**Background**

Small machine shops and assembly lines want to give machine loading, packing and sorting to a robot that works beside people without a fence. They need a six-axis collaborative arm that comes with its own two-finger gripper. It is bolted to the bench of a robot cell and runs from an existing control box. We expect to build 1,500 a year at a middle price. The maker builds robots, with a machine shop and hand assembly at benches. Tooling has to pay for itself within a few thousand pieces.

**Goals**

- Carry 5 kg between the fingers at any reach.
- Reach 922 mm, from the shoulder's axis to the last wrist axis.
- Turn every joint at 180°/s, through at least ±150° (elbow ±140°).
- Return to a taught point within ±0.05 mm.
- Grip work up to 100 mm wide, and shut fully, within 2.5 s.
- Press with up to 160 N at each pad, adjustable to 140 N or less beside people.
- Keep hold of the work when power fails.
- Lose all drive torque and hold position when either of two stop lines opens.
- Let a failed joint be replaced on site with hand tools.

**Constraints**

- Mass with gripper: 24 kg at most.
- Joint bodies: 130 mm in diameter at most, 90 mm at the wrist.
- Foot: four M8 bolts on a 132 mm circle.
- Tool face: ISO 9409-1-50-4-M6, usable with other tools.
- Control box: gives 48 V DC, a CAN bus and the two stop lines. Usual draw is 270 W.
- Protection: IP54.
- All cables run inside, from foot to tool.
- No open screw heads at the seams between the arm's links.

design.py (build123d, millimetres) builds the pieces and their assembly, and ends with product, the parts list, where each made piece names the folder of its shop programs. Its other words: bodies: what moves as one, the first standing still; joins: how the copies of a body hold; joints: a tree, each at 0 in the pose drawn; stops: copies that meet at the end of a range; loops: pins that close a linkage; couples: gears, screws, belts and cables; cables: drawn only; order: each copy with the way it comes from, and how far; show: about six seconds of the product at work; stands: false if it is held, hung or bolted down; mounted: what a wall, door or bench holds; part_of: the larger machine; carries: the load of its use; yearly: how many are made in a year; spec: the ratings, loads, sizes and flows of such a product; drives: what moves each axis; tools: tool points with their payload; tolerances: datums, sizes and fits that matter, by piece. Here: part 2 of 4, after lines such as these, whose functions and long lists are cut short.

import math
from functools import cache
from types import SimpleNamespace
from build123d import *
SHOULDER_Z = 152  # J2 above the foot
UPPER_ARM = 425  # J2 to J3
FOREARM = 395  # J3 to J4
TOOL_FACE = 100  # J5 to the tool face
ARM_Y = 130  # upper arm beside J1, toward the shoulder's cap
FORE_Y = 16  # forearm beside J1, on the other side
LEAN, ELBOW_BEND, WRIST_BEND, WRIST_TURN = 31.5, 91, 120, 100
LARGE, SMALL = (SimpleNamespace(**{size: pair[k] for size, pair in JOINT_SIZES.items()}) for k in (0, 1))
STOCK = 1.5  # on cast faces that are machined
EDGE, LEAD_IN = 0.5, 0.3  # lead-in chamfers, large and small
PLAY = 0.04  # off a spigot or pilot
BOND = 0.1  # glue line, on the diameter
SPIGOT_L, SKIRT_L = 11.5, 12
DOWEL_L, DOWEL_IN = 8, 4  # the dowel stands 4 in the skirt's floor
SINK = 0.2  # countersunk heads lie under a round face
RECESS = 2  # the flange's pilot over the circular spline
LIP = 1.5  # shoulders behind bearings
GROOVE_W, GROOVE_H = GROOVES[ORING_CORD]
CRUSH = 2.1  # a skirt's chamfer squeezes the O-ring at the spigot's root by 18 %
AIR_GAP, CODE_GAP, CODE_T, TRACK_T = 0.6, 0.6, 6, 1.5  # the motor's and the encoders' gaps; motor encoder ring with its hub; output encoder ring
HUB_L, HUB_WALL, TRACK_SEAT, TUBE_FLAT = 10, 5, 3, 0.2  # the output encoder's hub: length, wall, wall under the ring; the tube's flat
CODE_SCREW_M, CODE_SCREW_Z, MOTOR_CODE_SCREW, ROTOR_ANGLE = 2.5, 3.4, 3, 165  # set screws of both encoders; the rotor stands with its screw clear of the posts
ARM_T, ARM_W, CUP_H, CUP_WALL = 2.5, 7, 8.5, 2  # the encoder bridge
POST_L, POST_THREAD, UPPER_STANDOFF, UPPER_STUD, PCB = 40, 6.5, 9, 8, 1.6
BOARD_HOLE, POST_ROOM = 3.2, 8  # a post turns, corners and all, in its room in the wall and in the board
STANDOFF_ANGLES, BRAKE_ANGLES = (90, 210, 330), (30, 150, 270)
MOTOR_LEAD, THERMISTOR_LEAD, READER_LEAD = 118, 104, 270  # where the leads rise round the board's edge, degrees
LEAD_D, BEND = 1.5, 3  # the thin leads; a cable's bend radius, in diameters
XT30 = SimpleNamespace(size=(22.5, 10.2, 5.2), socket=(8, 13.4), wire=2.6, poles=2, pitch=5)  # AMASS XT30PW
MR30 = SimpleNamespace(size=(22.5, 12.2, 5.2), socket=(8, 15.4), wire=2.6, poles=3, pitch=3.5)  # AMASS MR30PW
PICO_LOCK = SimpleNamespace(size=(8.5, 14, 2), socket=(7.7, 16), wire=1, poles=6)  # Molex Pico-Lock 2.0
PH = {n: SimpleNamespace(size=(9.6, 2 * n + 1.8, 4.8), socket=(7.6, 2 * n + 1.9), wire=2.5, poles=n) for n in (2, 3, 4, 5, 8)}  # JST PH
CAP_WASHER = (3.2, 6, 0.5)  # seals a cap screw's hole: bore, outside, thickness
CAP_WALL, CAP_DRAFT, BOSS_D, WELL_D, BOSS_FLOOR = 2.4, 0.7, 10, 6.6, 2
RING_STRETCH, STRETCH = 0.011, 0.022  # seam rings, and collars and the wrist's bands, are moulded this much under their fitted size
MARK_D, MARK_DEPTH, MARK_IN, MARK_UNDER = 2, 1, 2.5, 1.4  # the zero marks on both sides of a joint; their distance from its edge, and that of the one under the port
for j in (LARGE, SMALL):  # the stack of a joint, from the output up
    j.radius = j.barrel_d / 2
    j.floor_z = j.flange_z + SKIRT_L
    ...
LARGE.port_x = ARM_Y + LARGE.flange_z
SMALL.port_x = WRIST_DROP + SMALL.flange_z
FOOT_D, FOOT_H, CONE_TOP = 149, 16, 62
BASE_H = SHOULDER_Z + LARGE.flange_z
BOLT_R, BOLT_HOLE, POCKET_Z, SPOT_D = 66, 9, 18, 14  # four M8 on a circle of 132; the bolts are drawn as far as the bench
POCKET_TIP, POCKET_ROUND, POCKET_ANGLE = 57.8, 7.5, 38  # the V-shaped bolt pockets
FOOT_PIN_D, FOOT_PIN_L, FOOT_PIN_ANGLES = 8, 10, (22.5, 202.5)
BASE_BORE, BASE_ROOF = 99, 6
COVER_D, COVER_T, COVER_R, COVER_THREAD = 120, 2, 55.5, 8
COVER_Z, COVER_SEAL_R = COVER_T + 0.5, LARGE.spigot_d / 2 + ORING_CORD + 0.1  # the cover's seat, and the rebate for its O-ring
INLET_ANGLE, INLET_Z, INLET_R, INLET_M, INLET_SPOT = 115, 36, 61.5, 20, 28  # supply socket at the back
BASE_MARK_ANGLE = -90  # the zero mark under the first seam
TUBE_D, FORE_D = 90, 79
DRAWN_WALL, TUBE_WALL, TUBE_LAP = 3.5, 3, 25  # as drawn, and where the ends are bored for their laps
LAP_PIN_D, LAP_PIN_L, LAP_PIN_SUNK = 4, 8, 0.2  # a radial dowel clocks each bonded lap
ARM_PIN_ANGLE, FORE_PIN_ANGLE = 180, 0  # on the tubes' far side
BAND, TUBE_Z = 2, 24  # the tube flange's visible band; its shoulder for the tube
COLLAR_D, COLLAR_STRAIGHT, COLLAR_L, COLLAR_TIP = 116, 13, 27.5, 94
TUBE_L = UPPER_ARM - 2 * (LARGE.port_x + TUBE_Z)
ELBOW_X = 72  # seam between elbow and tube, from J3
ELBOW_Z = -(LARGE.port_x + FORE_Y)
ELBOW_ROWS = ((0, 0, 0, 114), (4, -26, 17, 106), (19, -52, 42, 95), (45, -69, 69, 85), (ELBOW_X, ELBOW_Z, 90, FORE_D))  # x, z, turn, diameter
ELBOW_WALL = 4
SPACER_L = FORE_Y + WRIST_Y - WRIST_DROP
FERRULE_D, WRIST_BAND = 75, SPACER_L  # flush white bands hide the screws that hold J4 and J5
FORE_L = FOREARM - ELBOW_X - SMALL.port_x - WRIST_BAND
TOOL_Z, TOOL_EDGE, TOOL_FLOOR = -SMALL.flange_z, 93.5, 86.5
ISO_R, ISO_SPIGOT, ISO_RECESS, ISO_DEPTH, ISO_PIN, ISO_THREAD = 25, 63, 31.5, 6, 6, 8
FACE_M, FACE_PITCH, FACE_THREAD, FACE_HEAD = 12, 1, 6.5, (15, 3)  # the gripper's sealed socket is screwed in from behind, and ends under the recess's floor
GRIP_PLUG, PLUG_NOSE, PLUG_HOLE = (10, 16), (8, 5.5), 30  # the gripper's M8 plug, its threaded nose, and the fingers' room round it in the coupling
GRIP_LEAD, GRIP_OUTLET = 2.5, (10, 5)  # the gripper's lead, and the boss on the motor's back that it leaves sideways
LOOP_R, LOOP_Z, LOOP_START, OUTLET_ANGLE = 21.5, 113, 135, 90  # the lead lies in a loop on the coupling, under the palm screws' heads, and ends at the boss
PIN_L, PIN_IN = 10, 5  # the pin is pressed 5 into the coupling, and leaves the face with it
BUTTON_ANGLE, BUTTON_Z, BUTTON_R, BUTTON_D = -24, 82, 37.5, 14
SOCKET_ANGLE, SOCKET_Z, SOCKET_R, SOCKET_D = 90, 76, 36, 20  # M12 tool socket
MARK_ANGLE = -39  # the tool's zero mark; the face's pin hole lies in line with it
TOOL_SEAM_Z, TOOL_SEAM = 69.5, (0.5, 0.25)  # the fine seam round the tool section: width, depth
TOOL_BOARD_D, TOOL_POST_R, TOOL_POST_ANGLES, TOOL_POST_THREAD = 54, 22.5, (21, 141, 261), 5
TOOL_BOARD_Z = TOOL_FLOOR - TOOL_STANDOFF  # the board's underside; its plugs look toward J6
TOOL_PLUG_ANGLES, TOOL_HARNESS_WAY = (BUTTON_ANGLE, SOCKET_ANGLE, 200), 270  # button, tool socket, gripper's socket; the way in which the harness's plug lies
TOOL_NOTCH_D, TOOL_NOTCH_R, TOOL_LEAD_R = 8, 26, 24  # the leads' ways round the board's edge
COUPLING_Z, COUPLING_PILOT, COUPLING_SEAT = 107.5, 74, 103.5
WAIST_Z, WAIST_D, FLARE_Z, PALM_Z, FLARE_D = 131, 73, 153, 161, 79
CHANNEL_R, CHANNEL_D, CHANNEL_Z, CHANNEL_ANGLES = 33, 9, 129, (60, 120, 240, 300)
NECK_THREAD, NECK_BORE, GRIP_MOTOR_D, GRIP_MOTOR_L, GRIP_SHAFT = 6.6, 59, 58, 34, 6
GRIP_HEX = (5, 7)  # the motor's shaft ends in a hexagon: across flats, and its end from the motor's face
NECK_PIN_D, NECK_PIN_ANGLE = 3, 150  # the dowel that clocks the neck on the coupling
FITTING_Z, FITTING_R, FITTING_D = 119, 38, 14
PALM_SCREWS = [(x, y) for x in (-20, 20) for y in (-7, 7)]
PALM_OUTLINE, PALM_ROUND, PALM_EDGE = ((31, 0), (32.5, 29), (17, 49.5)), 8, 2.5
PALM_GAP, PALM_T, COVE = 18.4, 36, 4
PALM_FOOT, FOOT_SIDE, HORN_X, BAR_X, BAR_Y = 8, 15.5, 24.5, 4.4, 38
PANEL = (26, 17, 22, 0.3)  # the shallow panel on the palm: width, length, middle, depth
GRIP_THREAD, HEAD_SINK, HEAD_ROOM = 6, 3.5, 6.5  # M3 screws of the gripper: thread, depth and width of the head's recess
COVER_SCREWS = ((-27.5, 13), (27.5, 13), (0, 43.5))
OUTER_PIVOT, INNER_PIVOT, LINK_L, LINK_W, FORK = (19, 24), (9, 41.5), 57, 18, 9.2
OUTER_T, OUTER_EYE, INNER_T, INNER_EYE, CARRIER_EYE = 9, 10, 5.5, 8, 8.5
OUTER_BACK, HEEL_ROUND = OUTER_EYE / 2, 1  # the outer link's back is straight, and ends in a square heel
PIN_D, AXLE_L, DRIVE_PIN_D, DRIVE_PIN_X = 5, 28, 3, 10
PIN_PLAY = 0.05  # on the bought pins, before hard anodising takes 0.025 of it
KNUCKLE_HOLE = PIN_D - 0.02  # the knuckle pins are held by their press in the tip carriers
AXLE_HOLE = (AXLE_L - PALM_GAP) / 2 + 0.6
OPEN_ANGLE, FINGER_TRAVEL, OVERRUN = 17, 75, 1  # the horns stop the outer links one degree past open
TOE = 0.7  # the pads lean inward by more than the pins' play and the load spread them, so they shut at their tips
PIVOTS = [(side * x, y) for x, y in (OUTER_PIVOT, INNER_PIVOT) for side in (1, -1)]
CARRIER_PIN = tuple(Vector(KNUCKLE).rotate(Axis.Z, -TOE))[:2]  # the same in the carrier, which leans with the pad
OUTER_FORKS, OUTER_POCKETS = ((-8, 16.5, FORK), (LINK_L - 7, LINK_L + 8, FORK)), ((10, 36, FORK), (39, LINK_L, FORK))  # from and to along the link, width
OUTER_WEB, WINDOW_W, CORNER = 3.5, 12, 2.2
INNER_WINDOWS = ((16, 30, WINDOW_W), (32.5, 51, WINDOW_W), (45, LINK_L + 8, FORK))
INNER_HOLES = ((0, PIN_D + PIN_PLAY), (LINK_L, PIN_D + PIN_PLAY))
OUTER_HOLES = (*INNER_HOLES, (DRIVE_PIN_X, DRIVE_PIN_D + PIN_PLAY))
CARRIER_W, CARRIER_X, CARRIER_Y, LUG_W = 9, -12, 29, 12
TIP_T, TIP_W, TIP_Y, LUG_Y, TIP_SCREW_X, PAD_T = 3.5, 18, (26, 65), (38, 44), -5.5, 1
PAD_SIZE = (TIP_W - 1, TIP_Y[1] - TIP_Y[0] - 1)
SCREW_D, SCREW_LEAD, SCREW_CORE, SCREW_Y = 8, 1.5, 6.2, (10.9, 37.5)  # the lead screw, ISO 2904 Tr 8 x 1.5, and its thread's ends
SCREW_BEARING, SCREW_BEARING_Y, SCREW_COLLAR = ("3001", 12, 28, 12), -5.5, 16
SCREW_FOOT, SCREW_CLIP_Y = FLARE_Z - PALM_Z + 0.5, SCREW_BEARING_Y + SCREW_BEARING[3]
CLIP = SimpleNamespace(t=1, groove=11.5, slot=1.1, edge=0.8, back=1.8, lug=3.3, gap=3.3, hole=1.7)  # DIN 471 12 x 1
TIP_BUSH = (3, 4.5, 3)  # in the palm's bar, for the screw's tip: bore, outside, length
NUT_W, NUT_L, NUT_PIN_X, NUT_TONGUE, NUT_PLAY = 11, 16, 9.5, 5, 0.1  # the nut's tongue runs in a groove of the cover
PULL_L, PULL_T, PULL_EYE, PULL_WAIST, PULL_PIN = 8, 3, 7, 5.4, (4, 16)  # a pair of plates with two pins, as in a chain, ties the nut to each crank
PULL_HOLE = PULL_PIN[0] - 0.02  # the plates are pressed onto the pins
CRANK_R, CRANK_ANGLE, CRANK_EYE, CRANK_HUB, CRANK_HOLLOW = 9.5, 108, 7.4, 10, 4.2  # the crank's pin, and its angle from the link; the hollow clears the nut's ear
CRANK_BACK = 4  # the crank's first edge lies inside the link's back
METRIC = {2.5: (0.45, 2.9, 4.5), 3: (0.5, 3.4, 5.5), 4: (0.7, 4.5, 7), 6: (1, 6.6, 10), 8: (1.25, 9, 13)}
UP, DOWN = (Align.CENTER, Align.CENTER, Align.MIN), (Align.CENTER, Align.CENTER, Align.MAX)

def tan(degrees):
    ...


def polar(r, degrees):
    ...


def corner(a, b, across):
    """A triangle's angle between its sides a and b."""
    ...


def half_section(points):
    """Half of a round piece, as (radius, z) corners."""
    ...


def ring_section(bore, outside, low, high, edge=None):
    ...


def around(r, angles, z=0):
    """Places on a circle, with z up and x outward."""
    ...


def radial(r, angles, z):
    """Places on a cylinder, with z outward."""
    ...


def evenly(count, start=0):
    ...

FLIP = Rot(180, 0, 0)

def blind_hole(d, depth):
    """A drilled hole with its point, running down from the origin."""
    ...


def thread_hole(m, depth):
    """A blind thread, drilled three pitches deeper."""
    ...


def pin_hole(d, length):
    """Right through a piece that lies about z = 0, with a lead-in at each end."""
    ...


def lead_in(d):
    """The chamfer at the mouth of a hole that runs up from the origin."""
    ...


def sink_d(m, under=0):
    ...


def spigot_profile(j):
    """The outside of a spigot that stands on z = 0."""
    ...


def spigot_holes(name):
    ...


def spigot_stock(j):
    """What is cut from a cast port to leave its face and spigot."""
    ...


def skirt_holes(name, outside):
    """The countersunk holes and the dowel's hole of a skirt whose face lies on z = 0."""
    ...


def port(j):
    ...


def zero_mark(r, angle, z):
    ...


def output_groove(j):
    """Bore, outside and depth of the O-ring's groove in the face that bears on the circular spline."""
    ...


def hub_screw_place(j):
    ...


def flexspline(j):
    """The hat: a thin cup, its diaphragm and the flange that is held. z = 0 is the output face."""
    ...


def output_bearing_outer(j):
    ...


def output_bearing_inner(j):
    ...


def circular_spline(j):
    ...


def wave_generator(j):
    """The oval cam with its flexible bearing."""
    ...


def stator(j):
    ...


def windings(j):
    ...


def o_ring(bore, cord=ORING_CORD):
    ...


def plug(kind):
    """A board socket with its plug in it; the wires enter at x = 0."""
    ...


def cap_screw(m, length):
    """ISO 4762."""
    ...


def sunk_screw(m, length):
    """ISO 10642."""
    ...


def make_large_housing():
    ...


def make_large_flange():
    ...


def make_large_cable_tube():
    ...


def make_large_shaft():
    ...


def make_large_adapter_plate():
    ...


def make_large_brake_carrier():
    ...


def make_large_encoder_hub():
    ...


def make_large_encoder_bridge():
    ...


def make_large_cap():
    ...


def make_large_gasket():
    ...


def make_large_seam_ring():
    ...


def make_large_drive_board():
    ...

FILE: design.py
# ---- Base
def bolt_pocket():
    """A V with a round tip, open outward along x, drafted upward."""
    def outline(z, grow):
        apex = POCKET_TIP - POCKET_ROUND * (1 / math.sin(math.radians(POCKET_ANGLE)) - 1)
        with BuildSketch(Plane.XY.offset(z)) as v:
            Polygon((apex - grow, 0), (FOOT_D, -(FOOT_D - apex + grow) * tan(POCKET_ANGLE)), (FOOT_D, (FOOT_D - apex + grow) * tan(POCKET_ANGLE)), align=None)
            fillet(v.vertices().sort_by(Axis.X)[0], POCKET_ROUND)
        return v.sketch

    with BuildPart() as pocket:
        loft([outline(POCKET_Z + 1, -1), outline(CONE_TOP, 0)], ruled=True)
    return pocket.part


def base_bore():
    """The cast inside, from the spigot's end down to the foot."""
    r = LARGE.spigot_bore / 2
    return [(r, BASE_H + SPIGOT_L + STOCK), (r + 0.5, BASE_H - BASE_ROOF + 3), (BASE_BORE / 2 - 1.5, BASE_H - BASE_ROOF - 4), (BASE_BORE / 2 + 1, -STOCK)]


def base_casting():
    j, r, top = LARGE, FOOT_D / 2, BASE_H + SPIGOT_L + STOCK
    with BuildPart() as body:
        revolve(half_section([(r + STOCK + 0.5, -STOCK), (r + STOCK, FOOT_H - 4), (j.radius, CONE_TOP), (j.radius - 0.4, BASE_H + STOCK),
                         (j.spigot_d / 2 + STOCK + 0.4, BASE_H + STOCK), (j.spigot_d / 2 + STOCK, top), *base_bore()]), Axis.Z)
        with PolarLocations(0, 4):
            add(bolt_pocket(), mode=Mode.SUBTRACT)
    return body.part


def cover_seat():
    """From the foot's face in to the O-ring's rebate."""
    return [(COVER_D / 2 + 0.3, 0), (COVER_D / 2 + 0.3, COVER_Z), (COVER_SEAL_R, COVER_Z), (COVER_SEAL_R, COVER_Z + GROOVE_H)]


BASE_MARK = zero_mark(LARGE.radius - 0.4, BASE_MARK_ANGLE, BASE_H - MARK_IN)


def make_base():
    j = LARGE
    with BuildPart() as base:
        add(base_casting())
        revolve(half_section([(0, COVER_Z + GROOVE_H), *cover_seat()[::-1], (FOOT_D / 2, 0, EDGE), (FOOT_D / 2, FOOT_H + 2), (FOOT_D, FOOT_H + 2), (FOOT_D, -5), (0, -5)]), Axis.Z, mode=Mode.SUBTRACT)
        revolve(Pos(0, 0, BASE_H) * spigot_stock(j), Axis.Z, mode=Mode.SUBTRACT)
        with Locations((0, 0, BASE_H)):
            add(spigot_holes(j.name), mode=Mode.SUBTRACT)
        with Locations(*around(BOLT_R, evenly(4), POCKET_Z)):
            Hole(BOLT_HOLE / 2, POCKET_Z)
            Cylinder(SPOT_D / 2, BASE_H, align=UP, mode=Mode.SUBTRACT)
        with Locations(*[p * FLIP for p in around(BOLT_R + 1, FOOT_PIN_ANGLES)]):
            add(blind_hole(FOOT_PIN_D, FOOT_PIN_L), mode=Mode.SUBTRACT)
        with Locations(*[p * FLIP for p in around(COVER_R, evenly(4, 45), COVER_Z)]):
            add(thread_hole(3, COVER_THREAD), mode=Mode.SUBTRACT)
        add(side_hole(*BASE_FITTING), mode=Mode.SUBTRACT)
        with Locations(BASE_MARK):
            add(blind_hole(MARK_D, MARK_DEPTH), mode=Mode.SUBTRACT)
    return base.part


def make_base_cover():
    with BuildPart() as cover:
        Cylinder(COVER_D / 2, COVER_T, align=UP)
        with Locations(*around(COVER_R, evenly(4, 45), COVER_T)):
            CounterSinkHole(METRIC[3][1] / 2, sink_d(3) / 2, counter_sink_angle=90)
    return cover.part


def panel_socket(m, thread, head_d, head_l):
    """A round socket that screws into a wall; its flange, with its own sealing ring, bears on z = 0."""
    with BuildPart() as shell:
        revolve(half_section([(0, -thread), (m / 2, -thread, EDGE), (m / 2, 0), (head_d / 2, 0), (head_d / 2, head_l, EDGE), (0.36 * head_d, head_l), (0.36 * head_d, head_l - 3), (0.3 * head_d, head_l - 3), (0.3 * head_d, head_l - 0.5), (0, head_l - 0.5)]), Axis.Z)
        with Locations((0, 0, head_l)):
            with PolarLocations(0.19 * head_d, 8):
                Hole(0.035 * head_d, 3)
    return shell.part


# ---- Upper arm and forearm
def lap_pin_place(d, angle, shoulder):
    """On the outside of a tube of that diameter, in the middle of a lap that starts at the shoulder."""
    return radial(d / 2, [angle], shoulder + TUBE_LAP / 2)[0]


def tube_pin_places(d, angle, length):
    return [lap_pin_place(d, angle, shoulder) for shoulder in (0, length - TUBE_LAP)]


def lap_pin_hole(d):
    return Cylinder(d / 2, LAP_PIN_L + 1, align=DOWN, mode=Mode.SUBTRACT)


TUBE_FLANGE_PIN, FERRULE_PIN = lap_pin_place(TUBE_D, ARM_PIN_ANGLE, TUBE_Z), lap_pin_place(FORE_D, FORE_PIN_ANGLE, WRIST_BAND)


def tube_flange_profile():
    j, lap = LARGE, (TUBE_D - 2 * TUBE_WALL - BOND) / 2
    return [(j.spigot_d / 2, SKIRT_L), (j.spigot_d / 2, 0, CRUSH), (j.port_d / 2, 0, 0.3), (j.port_d / 2, BAND), (j.skirt_d / 2, BAND), (j.skirt_d / 2, SKIRT_L + 3),
            (TUBE_D / 2 + 1.5, TUBE_Z), (lap, TUBE_Z), (lap, TUBE_Z + TUBE_LAP, 1), (lap - 3, TUBE_Z + TUBE_LAP), (lap - 3, SKIRT_L + 6), (j.spigot_bore / 2 - 1, SKIRT_L)]


def make_tube_flange():
    with BuildPart() as part:
        revolve(half_section(tube_flange_profile()), Axis.Z)
        add(skirt_holes(LARGE.name, LARGE.skirt_d), mode=Mode.SUBTRACT)
        with Locations(TUBE_FLANGE_PIN):
            lap_pin_hole(LAP_PIN_D)
    return part.part


def arm_tube_profile(d, length):
    r, seat, bore, deep = d / 2, d / 2 - TUBE_WALL, d / 2 - DRAWN_WALL, TUBE_LAP + 1
    return [(bore, deep), (seat, deep), (seat, 0, EDGE), (r, 0, 0.3), (r, length, 0.3), (seat, length, EDGE), (seat, length - deep), (bore, length - deep)]


def arm_tube(d, length, pin_angle):
    """The holes at both ends are reamed in one jig, and set the two joints' axes parallel."""
    with BuildPart() as tube:
        revolve(half_section(arm_tube_profile(d, length)), Axis.Z)
        with Locations(*tube_pin_places(d, pin_angle, length)):
            lap_pin_hole(LAP_PIN_D + PLAY / 2)
    return tube.part


def make_upper_arm_tube():
    return arm_tube(TUBE_D, TUBE_L, ARM_PIN_ANGLE)


def make_forearm_tube():
    return arm_tube(FORE_D, FORE_L, FORE_PIN_ANGLE)


def collar_profile():
    """It grips the tube flange's skirt and hides its screws."""
    grip, lip = LARGE.skirt_d / 2 * (1 - STRETCH), TUBE_D / 2 + 0.1
    return [(grip + 0.15, 0), (COLLAR_D / 2, 0), (COLLAR_D / 2 - 0.3, COLLAR_STRAIGHT + 0.5), (COLLAR_TIP / 2, COLLAR_L), (lip + 0.2, COLLAR_L),
            (lip, COLLAR_L - 2.5), (grip, COLLAR_STRAIGHT + 0.3)]


def make_collar():
    with BuildPart() as collar:
        revolve(half_section(collar_profile()), Axis.Z)
        with Locations((COLLAR_D / 2, 0, 0)):
            Box(10, 4, 4, mode=Mode.SUBTRACT)  # notch to lever it off
    return collar.part


def elbow_loft(wall=0):
    def across(x, z, turn, d):
        with BuildSketch(Plane(Location((x, 0, z), (0, -turn, 0)))) as face:
            Circle(d / 2 - wall)
        return face.sketch

    with BuildPart() as bend:
        loft([across(*row) for row in ELBOW_ROWS])
    return bend.part


ELBOW_END = Location((ELBOW_X, 0, ELBOW_Z), (0, 90, 0))
ELBOW_MARK = zero_mark(LARGE.port_d / 2, 0, -MARK_IN)
ELBOW_PIN = ELBOW_END * lap_pin_place(FORE_D, FORE_PIN_ANGLE, 0)
ELBOW_LAP, ELBOW_BORE = FORE_D - 2 * TUBE_WALL - BOND, FORE_D - 2 * TUBE_WALL - 2 * ELBOW_WALL


def elbow_room(past=5):
    with BuildPart() as room:
        add(elbow_loft(ELBOW_WALL))
        split(bisect_by=Plane.XY.offset(-ELBOW_WALL - 1), keep=Keep.BOTTOM)
        split(bisect_by=Plane(ELBOW_END).offset(-ELBOW_WALL - 1), keep=Keep.BOTTOM)
        with Locations((0, 0, -ELBOW_WALL - 2)):
            Cylinder(LARGE.spigot_bore / 2, ELBOW_WALL + 2 + SPIGOT_L + STOCK + past, align=UP)
        with Locations(ELBOW_END * Pos(0, 0, -ELBOW_WALL - 2)):
            Cylinder(ELBOW_BORE / 2, ELBOW_WALL + 2 + TUBE_LAP + STOCK + past, align=UP)
    return room.part


def make_elbow():
    with BuildPart() as elbow:
        add(elbow_loft())
        revolve(half_section([(0, 0), *spigot_profile(LARGE), (0, SPIGOT_L)]), Axis.Z)
        revolve(ELBOW_END * half_section([(0, 0), (ELBOW_LAP / 2, 0), (ELBOW_LAP / 2, TUBE_LAP, EDGE), (0, TUBE_LAP)]), ELBOW_END.z_axis)
        add(elbow_room(), mode=Mode.SUBTRACT)
        add(spigot_holes(LARGE.name), mode=Mode.SUBTRACT)
        with Locations(ELBOW_PIN):
            lap_pin_hole(LAP_PIN_D)
        with Locations(ELBOW_MARK):
            add(blind_hole(MARK_D, MARK_DEPTH), mode=Mode.SUBTRACT)
    return elbow.part


def ferrule_profile():
    j, lap, end = SMALL, ELBOW_LAP / 2, WRIST_BAND + TUBE_LAP
    return [(j.spigot_d / 2, SKIRT_L), (j.spigot_d / 2, 0, CRUSH), (FERRULE_D / 2, 0, 0.3), (FERRULE_D / 2, WRIST_BAND), (lap, WRIST_BAND), (lap, end, 1), (j.spigot_bore / 2 + 4, end),
            (j.spigot_bore / 2 + 4, SKIRT_L + 10), (j.spigot_bore / 2, SKIRT_L + 6), (j.spigot_bore / 2, SKIRT_L)]


def make_ferrule():
    with BuildPart() as part:
        revolve(half_section(ferrule_profile()), Axis.Z)
        add(skirt_holes(SMALL.name, FERRULE_D), mode=Mode.SUBTRACT)
        with Locations(FERRULE_PIN):
            lap_pin_hole(LAP_PIN_D)
    return part.part


def make_wrist_band():
    with BuildPart() as band:
        revolve(ring_section(FERRULE_D * (1 - STRETCH), FORE_D, 0, WRIST_BAND), Axis.Z)
    return band.part


SPACER_SKIRT = Pos(0, 0, -SPACER_L)


def spacer_profile():
    """Its skirt takes the spigot of J5; its own spigot stands on z = 0."""
    j, floor = SMALL, SKIRT_L - SPACER_L
    return [(j.spigot_bore / 2, floor), (j.spigot_d / 2, floor), (j.spigot_d / 2, -SPACER_L, CRUSH), (FERRULE_D / 2, -SPACER_L, 0.3), (FERRULE_D / 2, 0),
            *spigot_profile(j), (j.spigot_bore / 2, SPIGOT_L)]


def make_wrist_spacer():
    with BuildPart() as part:
        revolve(half_section(spacer_profile()), Axis.Z)
        add(spigot_holes(SMALL.name), mode=Mode.SUBTRACT)
        with Locations(SPACER_SKIRT):
            add(skirt_holes(SMALL.name, FERRULE_D), mode=Mode.SUBTRACT)
    return part.part


# ---- Tool section
TOOL_SPIGOT = Pos(0, 0, TOOL_Z) * FLIP
TOOL_MARK = zero_mark(SMALL.radius, MARK_ANGLE, TOOL_Z + MARK_IN)
TOOL_PIN, ISO_ANGLES = around(ISO_R, [MARK_ANGLE], TOOL_FACE)[0], evenly(4, MARK_ANGLE + 45)


def tool_profile():
    j, face = SMALL, (ISO_SPIGOT - PLAY) / 2
    spigot = [(r, TOOL_Z - z, *edge) for r, z, *edge in spigot_profile(j)][::-1]
    return [(FACE_M / 2, TOOL_FLOOR), (j.spigot_bore / 2, TOOL_FLOOR), (j.spigot_bore / 2, TOOL_Z - SPIGOT_L, EDGE), *spigot, (j.radius, TOOL_Z, 0.3), (j.radius, TOOL_EDGE, 0.3),
            (face, TOOL_EDGE), (face, TOOL_FACE, EDGE), (ISO_RECESS / 2, TOOL_FACE, EDGE), (ISO_RECESS / 2, TOOL_FACE - ISO_DEPTH), (FACE_M / 2, TOOL_FACE - ISO_DEPTH)]


SIDE_FITTINGS = ((BUTTON_ANGLE, BUTTON_Z, BUTTON_R, BUTTON_D + 1, 12, 1, 15), (SOCKET_ANGLE, SOCKET_Z, SOCKET_R, SOCKET_D + 1, 16, 1.5, 15))  # angle, z, seat, spot face, thread, pitch, depth
NECK_FITTING = (0, FITTING_Z, FITTING_R, FITTING_D + 1, 10, 0.75, 15)
BASE_FITTING = (INLET_ANGLE, INLET_Z, INLET_R, INLET_SPOT, INLET_M, 1.5, 18)
RUN_OUT = 2.5  # drilled beyond the thread


def side_hole(angle, z, r, spot, m, pitch, depth):
    """The spot face and thread for a fitting in a round wall."""
    with BuildPart() as hole:
        with Locations(*radial(r, [angle], z)):
            Cylinder(spot / 2, 15, align=UP)
            Cylinder(m / 2, depth, align=DOWN)
            Cylinder((m - pitch) / 2, depth + RUN_OUT, align=DOWN)
    return hole.part


def make_tool_section():
    with BuildPart() as tool:
        revolve(half_section(tool_profile()), Axis.Z)
        width, depth = TOOL_SEAM
        revolve(ring_section(SMALL.barrel_d - 2 * depth, SMALL.barrel_d + 1, TOOL_SEAM_Z - width / 2, TOOL_SEAM_Z + width / 2), Axis.Z, mode=Mode.SUBTRACT)
        with Locations(TOOL_SPIGOT):
            add(spigot_holes(SMALL.name), mode=Mode.SUBTRACT)
        with Locations(*around(ISO_R, ISO_ANGLES, TOOL_FACE)):
            add(thread_hole(6, ISO_THREAD), mode=Mode.SUBTRACT)
        with Locations(TOOL_PIN):
            add(blind_hole(ISO_PIN + PLAY / 2, ISO_DEPTH + 1), mode=Mode.SUBTRACT)
        with Locations(*[p * FLIP for p in around(TOOL_POST_R, TOOL_POST_ANGLES, TOOL_FLOOR)]):
            add(thread_hole(3, TOOL_POST_THREAD), mode=Mode.SUBTRACT)
        for fitting in SIDE_FITTINGS:
            add(side_hole(*fitting), mode=Mode.SUBTRACT)
        with Locations(TOOL_MARK):
            add(blind_hole(MARK_D, MARK_DEPTH), mode=Mode.SUBTRACT)
    return tool.part


def turned_round(angles):
    """The tool's angles on its board, which looks the other way."""
    return [-a for a in angles]


def make_tool_board():
    with BuildPart() as board:
        with BuildSketch():
            Circle(TOOL_BOARD_D / 2)
            with Locations(*around(TOOL_POST_R, turned_round(TOOL_POST_ANGLES))):
                Circle(BOARD_HOLE / 2, mode=Mode.SUBTRACT)
            with Locations(*around(TOOL_NOTCH_R, turned_round(TOOL_PLUG_ANGLES))):
                Circle(TOOL_NOTCH_D / 2, mode=Mode.SUBTRACT)
        extrude(amount=PCB)
    return board.part


def make_face_socket():
    """Sealed, for an M8 plug; its head bears on z = 0, and its mouth looks up."""
    (head_d, head_l), (m, nose) = FACE_HEAD, PLUG_NOSE
    floor = FACE_THREAD - nose - 0.5
    with BuildPart() as socket:
        revolve(half_section([(0, -head_l), (head_d / 2, -head_l, EDGE), (head_d / 2, 0), (FACE_M / 2, 0), (FACE_M / 2, FACE_THREAD, EDGE), (m / 2, FACE_THREAD), (m / 2, floor), (0, floor)]), Axis.Z)
    return socket.part


def make_gripper_plug():
    """Its knurled nut bears on z = 0."""
    (d, length), (m, nose) = GRIP_PLUG, PLUG_NOSE
    with BuildPart() as body:
        revolve(half_section([(0, -nose), (m / 2, -nose, EDGE), (m / 2, 0), (d / 2, 0), (d / 2, length / 2), (d / 2 - 1, length / 2), (d / 2 - 2, length), (0, length)]), Axis.Z)
    return body.part


def make_button():
    """Flush push button, M12 x 1; its bezel bears on z = 0."""
    with BuildPart() as button:
        revolve(half_section([(0, -12), (6, -12, EDGE), (6, 0), (BUTTON_D / 2, 0), (BUTTON_D / 2, 1.6, 0.4), (5.4, 1.6), (5.4, 1), (5, 1), (5, 1.8, 0.4), (0, 1.8)]), Axis.Z)
    return button.part


# ---- Gripper
NECK_PIN = around(CHANNEL_R, [NECK_PIN_ANGLE], COUPLING_Z + RECESS)[0]


def coupling_profile():
    r, pilot = SMALL.radius, (COUPLING_PILOT - PLAY) / 2
    return [(PLUG_HOLE / 2, TOOL_FACE), (ISO_SPIGOT / 2, TOOL_FACE), (ISO_SPIGOT / 2, TOOL_EDGE + 0.2, EDGE), (r, TOOL_EDGE + 0.2, 0.3), (r, COUPLING_Z, 0.3),
            (pilot, COUPLING_Z), (pilot, COUPLING_Z + RECESS, EDGE), (PLUG_HOLE / 2, COUPLING_Z + RECESS, EDGE)]


def make_coupling():
    top = COUPLING_Z + RECESS
    with BuildPart() as plate:
        revolve(half_section(coupling_profile()), Axis.Z)
        with Locations(*around(ISO_R, ISO_ANGLES, top)):
            CounterBoreHole(METRIC[6][1] / 2, (METRIC[6][2] + 1) / 2, top - COUPLING_SEAT)
        with Locations(TOOL_PIN * FLIP):
            add(blind_hole(ISO_PIN, PIN_IN + 0.6), mode=Mode.SUBTRACT)
        with Locations(*around(CHANNEL_R, CHANNEL_ANGLES, top)):
            add(thread_hole(4, NECK_THREAD), mode=Mode.SUBTRACT)
        with Locations(NECK_PIN):
            add(blind_hole(NECK_PIN_D, DOWEL_IN + 0.6), mode=Mode.SUBTRACT)
    return plate.part


def neck_profile():
    """The screw's bearing is shut in between its shoulder and the palm's."""
    r, bearing, step, shoulder = SMALL.radius, SCREW_BEARING[2] / 2, COUPLING_Z + RECESS + 0.2, PALM_Z + SCREW_BEARING_Y
    return [(bearing - LIP, FLARE_Z), (NECK_BORE / 2, FLARE_Z), (NECK_BORE / 2, step), (COUPLING_PILOT / 2, step), (COUPLING_PILOT / 2, COUPLING_Z, 0.3), (r, COUPLING_Z, 0.3), (r, WAIST_Z),
            (WAIST_D / 2, WAIST_Z + 3.5), (WAIST_D / 2 - 1, FLARE_Z - 5), (FLARE_D / 2, FLARE_Z), (FLARE_D / 2, PALM_Z, 1), (bearing, PALM_Z, 0.3), (bearing, shoulder), (bearing - LIP, shoulder)]


def make_gripper_neck():
    with BuildPart() as neck:
        revolve(half_section(neck_profile()), Axis.Z)
        with Locations(*around(CHANNEL_R, CHANNEL_ANGLES, PALM_Z)):
            CounterBoreHole(METRIC[4][1] / 2, CHANNEL_D / 2, PALM_Z - CHANNEL_Z)
        with Locations(*[(x, y, PALM_Z) for x, y in PALM_SCREWS]):
            Hole(METRIC[3][1] / 2, PALM_Z - FLARE_Z)
        with Locations(NECK_PIN * FLIP):
            add(blind_hole(NECK_PIN_D + PLAY, DOWEL_IN + 1), mode=Mode.SUBTRACT)
        add(side_hole(*NECK_FITTING), mode=Mode.SUBTRACT)
    return neck.part


def make_grip_motor():
    """Flat gear motor with its brake and driver, and the leads' outlet on its back; its face lies on z = 0."""
    with BuildPart() as case:
        revolve(half_section([(0, -GRIP_MOTOR_L), (GRIP_MOTOR_D / 2, -GRIP_MOTOR_L, 1), (GRIP_MOTOR_D / 2, 0, EDGE), (GRIP_SHAFT / 2 + 0.1, 0), (GRIP_SHAFT / 2 + 0.1, -10), (0, -10)]), Axis.Z)
        with Locations(*PALM_SCREWS):
            Hole(METRIC[3][1] / 2)
        with Locations(*around(LOOP_R, [OUTLET_ANGLE], -GRIP_MOTOR_L)):
            Cylinder(GRIP_OUTLET[0] / 2, GRIP_OUTLET[1], align=DOWN)
    return case.part


def make_grip_motor_shaft():
    flats, end = GRIP_HEX
    with BuildPart() as shaft:
        with BuildSketch():
            RegularPolygon(flats / 2, 6, major_radius=False)
        extrude(amount=end)
        chamfer(shaft.edges().group_by(Axis.Z)[-1], EDGE)
        Cylinder(GRIP_SHAFT / 2, 9.8, align=DOWN)
    return shaft.part


def palm_outline(back=0):
    """The palm seen along the pivots; back runs it on behind its foot."""
    (x0, y0), (x1, y1), _ = PALM_OUTLINE
    half = [(x0 - back * (x1 - x0) / (y1 - y0), -back), *PALM_OUTLINE[1:]]
    with BuildSketch() as outline:
        Polygon(*half, *[(-x, y) for x, y in half[::-1]], align=None)
        fillet(outline.vertices().filter_by_position(Axis.Y, 1, 100), PALM_ROUND)
    return outline.sketch


def cheek(axle_d):
    """One side of the palm, with its bevelled edge, the cove at its foot and the axles' holes."""
    low, face, length = PALM_GAP / 2, PALM_T / 2, PALM_OUTLINE[-1][1]
    with BuildPart() as side:
        extrude(Pos(0, 0, low) * palm_outline(20), amount=face - PALM_EDGE - low)
        extrude(Pos(0, 0, face - PALM_EDGE) * palm_outline(20), amount=PALM_EDGE + COVE, taper=45)
        with BuildSketch(Plane.YZ):
            with BuildLine():
                Polyline((0.5, face + COVE), (0, face + COVE), (0, low), (length + 1, low), (length + 1, face), (COVE + 0.5, face))
                RadiusArc((COVE + 0.5, face), (0.5, face + COVE), COVE)
            make_face()
        extrude(amount=50, both=True, mode=Mode.INTERSECT)
        with Locations(*[(x, y, low) for x, y in PIVOTS]):
            Cylinder(axle_d / 2, AXLE_HOLE, align=UP, mode=Mode.SUBTRACT)
            lead_in(axle_d)
    return side.part


def palm_walls(past=0):
    """What stands between the cheeks: the foot with its two horns, and the bar between the inner links; past runs them on beyond the outline."""
    with BuildSketch() as walls:
        add(offset(palm_outline(), past, mode=Mode.PRIVATE) if past else palm_outline())
        with Locations((0, PALM_FOOT)):
            RectangleRounded(2 * HORN_X, 30, 3.5, align=(Align.CENTER, Align.MIN), mode=Mode.SUBTRACT)
        stop = Pos(*OUTER_PIVOT) * Rot(0, 0, OPEN_ANGLE - OVERRUN)  # the horns' tops lie along the outer links' backs
        (x0, y0, _), (x1, y1, _) = ((stop * Pos(along, -OUTER_BACK)).position for along in (0, LINK_L))
        Polygon((x0, y0), (x1, y1), (x1, 2 * LINK_L), (-x1, 2 * LINK_L), (-x1, y1), (-x0, y0), align=None, mode=Mode.SUBTRACT)
        with Locations((0, BAR_Y)):
            Rectangle(2 * BAR_X, PALM_OUTLINE[-1][1] - BAR_Y + past, align=(Align.CENTER, Align.MIN))
    return walls.sketch


def palm_foot(grow=0):
    """The foot runs on into the cover, to carry the screw's bearing."""
    with BuildSketch() as foot:
        Rectangle(100, PALM_FOOT + grow, align=(Align.CENTER, Align.MIN))
        if not grow:
            add(palm_outline(), mode=Mode.INTERSECT)
    return foot.sketch


def make_palm():
    outside, (_, bush, bush_l) = SCREW_BEARING[2], TIP_BUSH
    with BuildPart() as palm:
        add(cheek(PIN_D))
        extrude(palm_walls(), amount=PALM_GAP / 2, both=True)
        extrude(palm_foot(), amount=-FOOT_SIDE)
        with BuildSketch(Plane.XY.offset(PALM_T / 2)):
            with Locations((0, PANEL[2])):
                RectangleRounded(*PANEL[:2], CORNER)
        extrude(amount=-PANEL[3], mode=Mode.SUBTRACT)
        with Locations(Plane.XZ):  # the screw's bearing and the screws from the neck
            CounterBoreHole(outside / 2 - LIP, outside / 2, SCREW_CLIP_Y, PALM_FOOT + 0.5)
            with Locations(FLIP):
                lead_in(outside)
            with Locations(*PALM_SCREWS):
                Hole(1.5, PALM_FOOT)
        with Locations(Pos(0, BAR_Y, 0) * Rot(-90, 0, 0)):  # the tip's bush
            Cylinder(bush / 2, bush_l + EDGE, align=UP, mode=Mode.SUBTRACT)
            lead_in(bush)
        with Locations(*[Pos(x, y, -PALM_GAP / 2) * FLIP for x, y in COVER_SCREWS]):
            add(thread_hole(3, GRIP_THREAD), mode=Mode.SUBTRACT)
    return palm.part


def nut_groove():
    with BuildSketch() as groove:
        RectangleRounded(NUT_W + NUT_PLAY, BAR_Y + EDGE, CORNER, align=(Align.CENTER, Align.MIN))
    return groove.sketch

def make_palm_cover():
    with BuildPart() as cover:
        add(cheek(PIN_D + PIN_PLAY))
        extrude(nut_groove(), amount=PALM_GAP / 2 + NUT_TONGUE, mode=Mode.SUBTRACT)
        extrude(palm_foot(0.1), amount=FOOT_SIDE + 0.1, mode=Mode.SUBTRACT)
        with Locations(*[(x, y, PALM_T / 2) for x, y in COVER_SCREWS]):
            CounterBoreHole(METRIC[3][1] / 2, HEAD_ROOM / 2, HEAD_SINK)
    return cover.part


def outer_outline():
    """The back is straight from eye to eye, and runs on into the heel."""
    with BuildSketch() as outline:
        with Locations((0, -OUTER_BACK)):
            Rectangle(LINK_L, OUTER_T, align=(Align.MIN, Align.MIN))
        with Locations((0, 0), (LINK_L, 0)):
            Circle(OUTER_EYE / 2)
        with Locations((LINK_L, 0)):
            Rectangle(OUTER_EYE / 2, OUTER_BACK, align=(Align.MIN, Align.MAX))
        fillet(outline.vertices().filter_by_position(Axis.X, 1, LINK_L - 1).filter_by(lambda v: v.Y > 1), 6)
        fillet(outline.vertices().group_by(Axis.X)[-1].sort_by(Axis.Y)[0], HEEL_ROUND)
    return outline.sketch


def inner_outline():
    with BuildSketch() as outline:
        Rectangle(LINK_L, INNER_T, align=(Align.MIN, Align.CENTER))
        with Locations((0, 0), (LINK_L, 0)):
            Circle(INNER_EYE / 2)
        fillet(outline.vertices().filter_by_position(Axis.X, 1, LINK_L - 1).filter_by(lambda v: abs(v.Y) > 1), 6)
    return outline.sketch


def slots(spans, plane):
    with BuildSketch(plane) as cuts:
        for low, high, width in spans:
            with Locations(((low + high) / 2, 0)):
                RectangleRounded(high - low, width, CORNER)
    return cuts.sketch


def make_outer_link():
    """A channel with a rib, forked at both ends; its open side looks toward +y."""
    with BuildPart() as link:
        extrude(outer_outline(), amount=LINK_W / 2, both=True)
        extrude(slots(OUTER_FORKS, Plane.XZ), amount=OUTER_T, both=True, mode=Mode.SUBTRACT)
        extrude(slots(OUTER_POCKETS, Plane.XZ.offset(OUTER_BACK - OUTER_WEB)), amount=OUTER_T, dir=(0, 1, 0), mode=Mode.SUBTRACT)
        for x, d in OUTER_HOLES:
            with Locations((x, 0)):
                add(pin_hole(d, LINK_W), mode=Mode.SUBTRACT)
    return link.part


def make_inner_link():
    """A ladder, forked at its tip."""
    with BuildPart() as link:
        extrude(inner_outline(), amount=LINK_W / 2, both=True)
        extrude(slots(INNER_WINDOWS, Plane.XZ), amount=INNER_T, both=True, mode=Mode.SUBTRACT)
        for x, d in INNER_HOLES:
            with Locations((x, 0)):
                add(pin_hole(d, LINK_W), mode=Mode.SUBTRACT)
    return link.part


def carrier_outline():
    """The outer pin lies at the origin."""
    x, y = CARRIER_PIN
    with BuildSketch() as outline:
        SlotCenterPoint((x / 2, y / 2), (0, 0), CARRIER_EYE)
        Polygon((0.5, 0), (0.5, CARRIER_Y), (CARRIER_X, CARRIER_Y), (CARRIER_X, y), align=None)
        fillet([v for v in outline.vertices() if 0 < v.Y < CARRIER_Y and min(abs(v.X - 0.5), abs(v.X - CARRIER_X)) < 0.01], 3.5)
    return outline.sketch


def make_tip_carrier():
    """Both knuckle pins are pressed into it, and run in the links' cheeks."""
    with BuildPart() as carrier:
        extrude(carrier_outline(), amount=CARRIER_W / 2, both=True)
        chamfer(carrier.faces().filter_by(Plane.XY).edges(), LEAD_IN)
        with Locations((0, 0), CARRIER_PIN):
            add(pin_hole(KNUCKLE_HOLE, CARRIER_W), mode=Mode.SUBTRACT)
        with Locations(Pos(TIP_SCREW_X, CARRIER_Y, 0) * Rot(-90, 0, 0)):
            add(thread_hole(3, GRIP_THREAD), mode=Mode.SUBTRACT)
    return carrier.part


TIP_SEAT = CARRIER_Y + 5  # under the screw's head


def lug_outline():
    with BuildSketch() as outline:
        Polygon((0.5, CARRIER_Y), (0.5, LUG_Y[0]), (CARRIER_X, LUG_Y[1]), (CARRIER_X, CARRIER_Y), align=None)
    return outline.sketch


def make_fingertip():
    """In the carrier's frame; the blade's tail lies against the carrier and keeps it from turning."""
    with BuildPart() as tip:
        extrude(lug_outline(), amount=LUG_W / 2, both=True)
        with Locations((CARRIER_X, TIP_Y[0], 0)):
            Box(TIP_T, TIP_Y[1] - TIP_Y[0], TIP_W, align=(Align.MAX, Align.MIN, Align.CENTER))
        with Locations(Pos(TIP_SCREW_X, LUG_Y[1], 0) * Rot(-90, 0, 0)):
            CounterBoreHole(METRIC[3][1] / 2, HEAD_ROOM / 2, LUG_Y[1] - TIP_SEAT)
    return tip.part


def make_finger_pad():
    with BuildPart() as pad:
        with BuildSketch():
            RectangleRounded(*PAD_SIZE, 1)
        extrude(amount=PAD_T)
    return pad.part


HEX_SOCKET = (GRIP_HEX[0] + PIN_PLAY, GRIP_HEX[1], GRIP_HEX[0] + 0.1, GRIP_HEX[1] + 1)  # across flats and depth; its pilot hole and that one's depth


def screw_profile(grind=0):
    """z = 0 is the palm's foot. grind: the stock left on the bearing's seat."""
    seat, land, core, tip = (SCREW_BEARING[1] + 0.01) / 2 + grind, (SCREW_BEARING[1] - 0.1) / 2, SCREW_CORE / 2, (TIP_BUSH[0] - 0.03) / 2 + grind
    (start, end), clip, flank = SCREW_Y, SCREW_CLIP_Y + CLIP.slot, (SCREW_D - SCREW_CORE) / 2
    return [(0, SCREW_FOOT), (SCREW_COLLAR / 2, SCREW_FOOT, LEAD_IN), (SCREW_COLLAR / 2, SCREW_BEARING_Y), (seat, SCREW_BEARING_Y), (seat, SCREW_CLIP_Y), (land, clip), (land, clip + CLIP.edge),
            (core, clip + CLIP.edge), (core, start), (SCREW_D / 2, start + flank), (SCREW_D / 2, end, flank), (tip, end), (tip, BAR_Y + TIP_BUSH[2], LEAD_IN), (0, BAR_Y + TIP_BUSH[2])]


def make_lead_screw():
    """One start, right-handed. The grip draws its collar against the bearing."""
    flats, depth, pilot, pilot_depth = HEX_SOCKET
    with BuildPart() as screw:
        revolve(half_section(screw_profile()), Axis.Z)
        revolve(ring_section(CLIP.groove, SCREW_COLLAR, SCREW_CLIP_Y, SCREW_CLIP_Y + CLIP.slot), Axis.Z, mode=Mode.SUBTRACT)
        with BuildSketch(Plane.XY.offset(SCREW_FOOT)):
            RegularPolygon(flats / 2, 6, major_radius=False)
        extrude(amount=depth, mode=Mode.SUBTRACT)
        with Locations(Pos(0, 0, SCREW_FOOT) * FLIP):
            add(blind_hole(pilot, pilot_depth), mode=Mode.SUBTRACT)
    return screw.part


def screw_bearing_ring(outer):
    """Two rows of balls back to back; the seals lie under the rings' faces."""
    _, bore, outside, width = SCREW_BEARING
    shoulder, rim, seal = SCREW_COLLAR / 2 + EDGE, outside / 2 - 2, EDGE
    with BuildPart() as ring:
        revolve(ring_section(2 * rim, outside, 0, width, 0.3) if outer else ring_section(bore, 2 * shoulder, 0, width, 0.3), Axis.Z)
        if outer:
            revolve(ring_section(2 * shoulder + 0.3, 2 * rim, seal, width - seal), Axis.Z)
        with Locations((0, 0, 0.3 * width), (0, 0, 0.7 * width)):
            Torus(shoulder + 0.8, 1.6 + (0 if outer else 0.02), mode=Mode.ADD if outer else Mode.SUBTRACT)
    return ring.part


def make_circlip():
    inner, across = CLIP.groove / 2, (CLIP.gap + CLIP.lug) / 2
    down = math.sqrt((inner + CLIP.lug - CLIP.hole) ** 2 - across**2)
    with BuildPart() as ring:
        with BuildSketch():
            with Locations((0, 0.2 * CLIP.back)):
                Circle(inner + 0.8 * CLIP.back)
            with Locations((0, -0.6 * inner)):
                Rectangle(CLIP.gap + 2 * CLIP.lug, inner + CLIP.lug, align=(Align.CENTER, Align.MAX))
            Circle(inner + CLIP.lug, mode=Mode.INTERSECT)
            Circle(inner, mode=Mode.SUBTRACT)
            Rectangle(CLIP.gap, 2 * inner, align=(Align.CENTER, Align.MAX), mode=Mode.SUBTRACT)
            with Locations((-across, -down), (across, -down)):
                Circle(CLIP.hole / 2, mode=Mode.SUBTRACT)
        extrude(amount=CLIP.t)
    return ring.part


NUT_TOP = PALM_GAP / 2 - NUT_PLAY


def nut_outline(ears):
    """The pins lie on y = 0."""
    with BuildSketch() as outline:
        with Locations((0, -CRANK_EYE / 2)):
            Rectangle(NUT_W, NUT_L, align=(Align.CENTER, Align.MIN))
        chamfer(outline.vertices().group_by(Axis.Y)[-1], 1)
        if ears:
            SlotCenterToCenter(2 * NUT_PIN_X, CRANK_EYE)
            fillet([v for v in outline.vertices() if abs(abs(v.X) - NUT_W / 2) + abs(v.Y - CRANK_EYE / 2) < 0.01], 3.2)
    return outline.sketch


def make_lead_nut():
    """Its tongue keeps it from turning, and takes the tilt off the screw when one pad meets the work first."""
    with BuildPart() as nut:
        extrude(Pos(0, 0, NUT_TOP) * nut_outline(False), amount=-2 * NUT_TOP - NUT_TONGUE)
        extrude(nut_outline(True), amount=CARRIER_W / 2, both=True)
        with Locations((NUT_PIN_X, 0), (-NUT_PIN_X, 0)):
            add(pin_hole(PULL_PIN[0] + PLAY, CARRIER_W), mode=Mode.SUBTRACT)
        with Locations(Plane.XZ):
            Hole(SCREW_D / 2)
    return nut.part


def pull_link_outline():
    with BuildSketch() as outline:
        Rectangle(PULL_L, PULL_WAIST, align=(Align.MIN, Align.CENTER))
        with Locations((0, 0), (PULL_L, 0)):
            Circle(PULL_EYE / 2)
        fillet(outline.vertices().filter_by_position(Axis.X, 1, PULL_L - 1), 2)
    return outline.sketch


def make_pull_link():
    """Both pins are pressed into it, and run in the crank and the nut."""
    with BuildPart() as plate:
        extrude(pull_link_outline(), amount=PULL_T / 2, both=True)
        with Locations((0, 0), (PULL_L, 0)):
            add(pin_hole(PULL_HOLE, PULL_T), mode=Mode.SUBTRACT)
    return plate.part


CRANK_PIN = polar(CRANK_R, CRANK_ANGLE)
CRANK_HOLES = ((0, 0, PIN_D + PLAY), (*CRANK_PIN, PULL_PIN[0] + PLAY), (DRIVE_PIN_X, 0, DRIVE_PIN_D + PIN_PLAY))


def crank_outline():
    """A sector that shows between the links, and ends in the eye for the pull links' pin. Its outer link lies along x."""
    rim, reach = CRANK_R + CRANK_EYE / 2, CRANK_HUB / 2 + CRANK_HOLLOW
    hollow = polar(reach, CRANK_ANGLE + corner(CRANK_R, reach, CRANK_EYE / 2 + CRANK_HOLLOW))
    at_eye = Vector(CRANK_PIN) + (Vector(hollow) - Vector(CRANK_PIN)).normalized() * CRANK_EYE / 2
    at_hub, back = Vector(hollow).normalized() * CRANK_HUB / 2, [(math.sqrt(r * r - CRANK_BACK**2), -CRANK_BACK) for r in (CRANK_HUB / 2, rim)]
    with BuildSketch() as outline:
        with BuildLine():
            run = ThreePointArc(back[1], (0, rim), polar(rim, CRANK_ANGLE))
            for end in (at_eye, at_hub, back[0]):
                run = TangentArc(run @ 1, end, tangent=run % 1)
            Line(*back)
        make_face()
        fillet(outline.vertices().sort_by_distance(back[0])[0], 3.2)
    return outline.sketch


def make_crank():
    with BuildPart() as crank:
        extrude(crank_outline(), amount=CARRIER_W / 2, both=True)
        for x, y, d in CRANK_HOLES:
            with Locations((x, y)):
                add(pin_hole(d, CARRIER_W), mode=Mode.SUBTRACT)
    return crank.part


def pull_link_place(closed):
    """From the crank's pin toward the nut's, with the fingers so many degrees from open."""
    x, y = polar(CRANK_R, OPEN_ANGLE + closed + CRANK_ANGLE)
    return Pos(*OUTER_PIVOT) * Pos(x, y) * Rot(0, 0, -math.degrees(math.acos((NUT_PIN_X - OUTER_PIVOT[0] - x) / PULL_L)))


def nut_y(closed):
    return (pull_link_place(closed) * Pos(PULL_L, 0)).position.Y


def screw_turn(closed):
    """The screw's angle from open."""
    return round(360 * (nut_y(0) - nut_y(closed)) / SCREW_LEAD)


# ---- The frames of the pose. HOUSINGS and FLANGES share their origin and z; a SEAT is the face where a spigot enters a skirt.
SIZES = (LARGE, LARGE, LARGE, SMALL, SMALL, SMALL)
F1 = Pos(0, 0, SHOULDER_Z)
H1 = F1 * Rot(0, 0, -90)
F2 = H1 * port(LARGE) * Pos(0, 0, -LARGE.flange_z)
H2 = F2 * Rot(0, 0, -LEAN)
H3 = H2 * Pos(UPPER_ARM, 0, 0) * Rot(0, 0, 180)
F3 = H3 * Rot(0, 0, 180 + ELBOW_BEND)
H4 = F3 * Pos(FOREARM, 0, -ARM_Y - FORE_Y) * Rot(0, 180, 0)
F4 = H4 * Rot(0, 0, -WRIST_BEND)
H5 = F4 * Pos(0, 0, SMALL.flange_z - SPACER_L) * port(SMALL).inverse()
F5 = H5 * Rot(0, 0, -WRIST_TURN)
H6 = F5 * Pos(0, 0, SMALL.flange_z) * port(SMALL).inverse()
F6 = H6
HOUSINGS, FLANGES = (H1, H2, H3, H4, H5, H6), (F1, F2, F3, F4, F5, F6)
SEATS = [f * Pos(0, 0, j.flange_z) for f, j in zip(FLANGES, SIZES)]
TUBE_SEATS = [H2 * port(LARGE), H3 * port(LARGE)]
FERRULE_SEAT, SPACER_SEAT = BAND_SEATS = [H4 * port(SMALL), H5 * port(SMALL)]
LAP_PINS = [*[seat * TUBE_FLANGE_PIN for seat in TUBE_SEATS], SEATS[2] * ELBOW_PIN, FERRULE_SEAT * FERRULE_PIN]
TOOL = F6 * FLIP
PALM = TOOL * Pos(0, 0, PALM_Z) * Rot(90, 0, 0)
FINGERS = (PALM, PALM * Rot(0, 180, 0))
OUTER_LINKS = [f * Pos(*OUTER_PIVOT) * Rot(0, 0, OPEN_ANGLE) for f in FINGERS]
INNER_LINKS = [f * Pos(*INNER_PIVOT) * Rot(0, 0, OPEN_ANGLE) for f in FINGERS]
CARRIERS = [link * Pos(LINK_L, 0, 0) * Rot(0, 0, TOE - OPEN_ANGLE) for link in OUTER_LINKS]
PULL_LINKS = [f * pull_link_place(0) for f in FINGERS]
LEAD_SCREW = TOOL * Pos(0, 0, PALM_Z)
TOOL_BOARD = TOOL * Pos(0, 0, TOOL_BOARD_Z) * FLIP
INLET = radial(INLET_R, [INLET_ANGLE], INLET_Z)[0]
BUTTON, SOCKET = (TOOL * radial(r, [angle], z)[0] for angle, z, r, *_ in SIDE_FITTINGS)
FITTING = TOOL * radial(FITTING_R, [0], FITTING_Z)[0]


SPIGOT_RING = Pos(0, 0, 0.55)  # in the corner between a spigot's shoulder and its skirt's chamfer


def skirt_screw_places(j, outside=None):
    return radial((outside or j.skirt_d) / 2 - SINK, j.skirt_angles, j.skirt_screw_z)


def dowel_place(j):
    return Pos(j.dowel_r, 0, SKIRT_L + DOWEL_IN - DOWEL_L)


def lying(kind, rise, heading, d):
    """A plug on top of a board, where a finger reaches it once the cap is off. Its cable comes up at rise, and bends over into it along the heading."""
    return SimpleNamespace(kind=kind, bend=BEND * d, place=Pos(*rise) * Rot(0, 0, heading) * Pos(BEND * d, 0, 0))


def board_plugs(j):
    """The plugs on a drive board, in the housing's frame; of the harness's, first that from the tube. No two on a board that could be mixed up fit each other."""
    inward, along = lambda n, angle: [lying(PH[n], polar(j.lead_r, angle), angle + 180, LEAD_D)], j.board_turn + 180
    plugs = {f"{name} plug": [lying(kind, polar(side * j.cable_apart, j.pair_angle), tube, d), lying(kind, (j.channel_r, side * j.cable_apart), notch, d)]
             for name, kind, side, tube, notch, d in zip(("power", "signal"), (XT30, PH[4]), (1, -1), j.tube_ways, j.port_ways, j.cable_d)}
    plugs["motor plug"] = [lying(MR30 if j is LARGE else PICO_LOCK, polar(j.lead_r, MOTOR_LEAD), along, j.motor_lead)]
    plugs["brake plug"], plugs["reader plug"] = inward(2, j.brake_lead), inward(5, READER_LEAD)
    if j is LARGE:
        plugs["thermistor plug"] = [lying(PH[3], polar(j.lead_r, THERMISTOR_LEAD), along, LEAD_D)]
    return plugs


PLUGS = {j.name: board_plugs(j) for j in (LARGE, SMALL)}
TOOL_PLUGS = {"Tool harness plug": lying(PICO_LOCK, (0, 0), -TOOL_HARNESS_WAY, SMALL.cable_d[0]),  # in the tool board's frame
              **{name: lying(PH[n], polar(TOOL_LEAD_R, angle), angle + 180, LEAD_D)
                 for name, n, angle in zip(("Button plug", "Tool socket plug", "Face socket plug"), (2, 8, 4), turned_round(TOOL_PLUG_ANGLES))}}


def module(j):
    """Each kind of piece in a joint: what carries it (housing, flange or rotor), and its places in that one's frame."""
    z = lambda height: [Pos(0, 0, height)]
    seat, rotor_turn, tube_turn = Pos(0, 0, j.flange_z), Rot(0, 0, ROTOR_ANGLE), Rot(0, 0, j.tube_flat_angle)
    motor_ring, hub = rotor_turn * Pos(0, 0, j.reader_z - CODE_GAP) * FLIP, tube_turn * Pos(0, 0, j.hub_z)
    tube_bearing = z(j.hub_z + HUB_L - j.tube_bearing[3])
    return {
        "housing": ("housing", z(0)),
        "stator": ("housing", z(j.stator_z)),
        "windings": ("housing", z(j.stator_z)),
        "adapter plate": ("housing", z(0)),
        "lip seal": ("housing", [Pos(0, 0, j.seal_z) * FLIP]),
        "O-ring": ("housing", z(j.plate_z + GROOVE_H / 2)),
        "flexspline": ("housing", z(j.output_z)),
        "output bearing outer ring": ("housing", z(j.output_z)),
        "reducer screw": ("housing", [p * FLIP for p in around(j.reducer_r, evenly(j.reducer_screws, j.reducer_start), j.output_z + j.race_z)]),
        "bearing outer ring": ("housing", z(j.front_bearing_z) + z(j.rear_bearing_z)),
        "wave washer": ("housing", z(j.rear_bearing_z + j.bearing_w)),
        "brake carrier": ("housing", z(0)),
        "post": ("housing", around(j.post_r, j.post_angles, j.carrier_z)),
        "brake": ("housing", z(j.carrier_z)),
        "brake screw": ("housing", around(j.brake_r, BRAKE_ANGLES, j.carrier_z + j.brake_l)),
        "lower standoff": ("housing", around(j.standoff_r, STANDOFF_ANGLES, j.carrier_z)),
        "encoder reader": ("housing", z(j.reader_z)),
        "encoder bridge": ("housing", z(j.bridge_z)),
        "tube bearing outer ring": ("housing", tube_bearing),
        "upper standoff": ("housing", around(j.standoff_r, STANDOFF_ANGLES, j.bridge_z + ARM_T)),
        "drive board": ("housing", around(0, [j.board_turn], j.board_z)),
        "board screw": ("housing", around(j.standoff_r, STANDOFF_ANGLES, j.board_top)),
        **{kind: ("housing", [Pos(0, 0, j.board_top) * one.place for one in plugs]) for kind, plugs in PLUGS[j.name].items()},
        "gasket": ("housing", [j.rim]),
        "cap": ("housing", z(0)),
        "cap washer": ("housing", around(j.post_r, j.post_angles, j.post_z + BOSS_FLOOR)),
        "cap screw": ("housing", around(j.post_r, j.post_angles, j.post_z + BOSS_FLOOR + CAP_WASHER[2])),
        "shaft": ("rotor", [rotor_turn]),
        "rotor": ("rotor", z(j.stator_z)),
        "wave generator": ("rotor", z(j.output_z)),
        "bearing inner ring": ("rotor", z(j.front_bearing_z) + z(j.rear_bearing_z)),
        "brake disc": ("rotor", [rotor_turn * Pos(0, 0, j.carrier_z)]),
        "motor encoder ring": ("rotor", [motor_ring]),
        "motor encoder screw": ("rotor", [motor_ring * radial(j.shaft_flats / 2 + MOTOR_CODE_SCREW, [0], CODE_SCREW_Z)[0]]),
        "flange": ("flange", [seat]),
        "output O-ring": ("flange", z(j.output_z - output_groove(j)[2] / 2)),
        "circular spline": ("flange", z(j.output_z)),
        "output bearing inner ring": ("flange", z(j.output_z)),
        "output screw": ("flange", [p * FLIP for p in around(j.output_r, evenly(j.output_screws, 180 / j.output_screws), j.floor_z)]),
        "cable tube": ("flange", [tube_turn * Pos(0, 0, j.floor_z)]),
        "grommet": ("flange", [Pos(0, 0, j.floor_z - LIP) * FLIP, Pos(0, 0, j.hub_z + HUB_L)]),
        "encoder hub": ("flange", [hub]),
        "hub screw": ("flange", [hub * hub_screw_place(j) * Pos(0, 0, -TUBE_FLAT)]),
        "output encoder ring": ("flange", z(j.hub_z)),
        "tube bearing inner ring": ("flange", tube_bearing),
        "nose seal": ("flange", z(j.output_z - j.recess)),
        "dowel": ("flange", [seat * dowel_place(j)]),
        "spigot ring": ("flange", [seat * SPIGOT_RING]),
        "skirt screw": ("flange", [seat * p for p in skirt_screw_places(j)]),
        "seam ring": ("flange", z(j.band_z)),
    }


MODULES = {j.name: module(j) for j in (LARGE, SMALL)}


def in_joints(j, kind, piece):
    """All copies of a piece in the three joints of that size."""
    carrier, places = MODULES[j.name][kind]
    frames = FLANGES if carrier == "flange" else HOUSINGS
    return [frame * place * piece for frame, size in zip(frames, SIZES) if size is j for place in places]


def at(places, piece, frame=Location()):
    return [frame * place * piece for place in places]


def tool_plug(name):
    return TOOL_BOARD * Pos(0, 0, PCB) * TOOL_PLUGS[name].place * plug(TOOL_PLUGS[name].kind)


PALM_COVER = FINGERS[1]
PULL_Z = (CARRIER_W + PULL_T) / 2 + 2 * NUT_PLAY

if __name__ == "__main__":
    assembly = Compound(children=[
        Location() * make_base(),  # Base-1
        Pos(0, 0, COVER_Z + GROOVE_H / 2) * o_ring(LARGE.spigot_d),  # Base cover ring-1
        Pos(0, 0, COVER_Z) * FLIP * make_base_cover(),  # Base cover-1
        *at([p * FLIP for p in around(COVER_R, evenly(4, 45), COVER_Z - COVER_T)], sunk_screw(3, 8)),  # Base cover screw
        *at(around(BOLT_R, evenly(4), POCKET_Z), cap_screw(8, POCKET_Z)),  # Foot bolt
        INLET * panel_socket(INLET_M, 11, 26, 8),  # Supply socket-1
        *in_joints(LARGE, "housing", make_large_housing()),  # Large housing
        *in_joints(LARGE, "flange", make_large_flange()),  # Large flange
        *in_joints(LARGE, "cable tube", make_large_cable_tube()),  # Large cable tube
        *in_joints(LARGE, "shaft", make_large_shaft()),  # Large shaft
        *in_joints(LARGE, "adapter plate", make_large_adapter_plate()),  # Large adapter plate
        *in_joints(LARGE, "brake carrier", make_large_brake_carrier()),  # Large brake carrier
        *in_joints(LARGE, "encoder hub", make_large_encoder_hub()),  # Large encoder hub
        *in_joints(LARGE, "encoder bridge", make_large_encoder_bridge()),  # Large encoder bridge
        *in_joints(LARGE, "drive board", make_large_drive_board()),  # Large drive board
        *in_joints(LARGE, "cap", make_large_cap()),  # Large cap
        *in_joints(LARGE, "gasket", make_large_gasket()),  # Large gasket
        *in_joints(LARGE, "seam ring", make_large_seam_ring()),  # Large seam ring
        *in_joints(LARGE, "flexspline", flexspline(LARGE)),  # Large flexspline
        *in_joints(LARGE, "output bearing outer ring", output_bearing_outer(LARGE)),  # Large output bearing outer ring
        *in_joints(LARGE, "output bearing inner ring", output_bearing_inner(LARGE)),  # Large output bearing inner ring
        *in_joints(LARGE, "circular spline", circular_spline(LARGE)),  # Large circular spline
        *in_joints(LARGE, "wave generator", wave_generator(LARGE)),  # Large wave generator
        *in_joints(LARGE, "stator", stator(LARGE)),  # Large stator
        *in_joints(LARGE, "windings", windings(LARGE)),  # Large windings
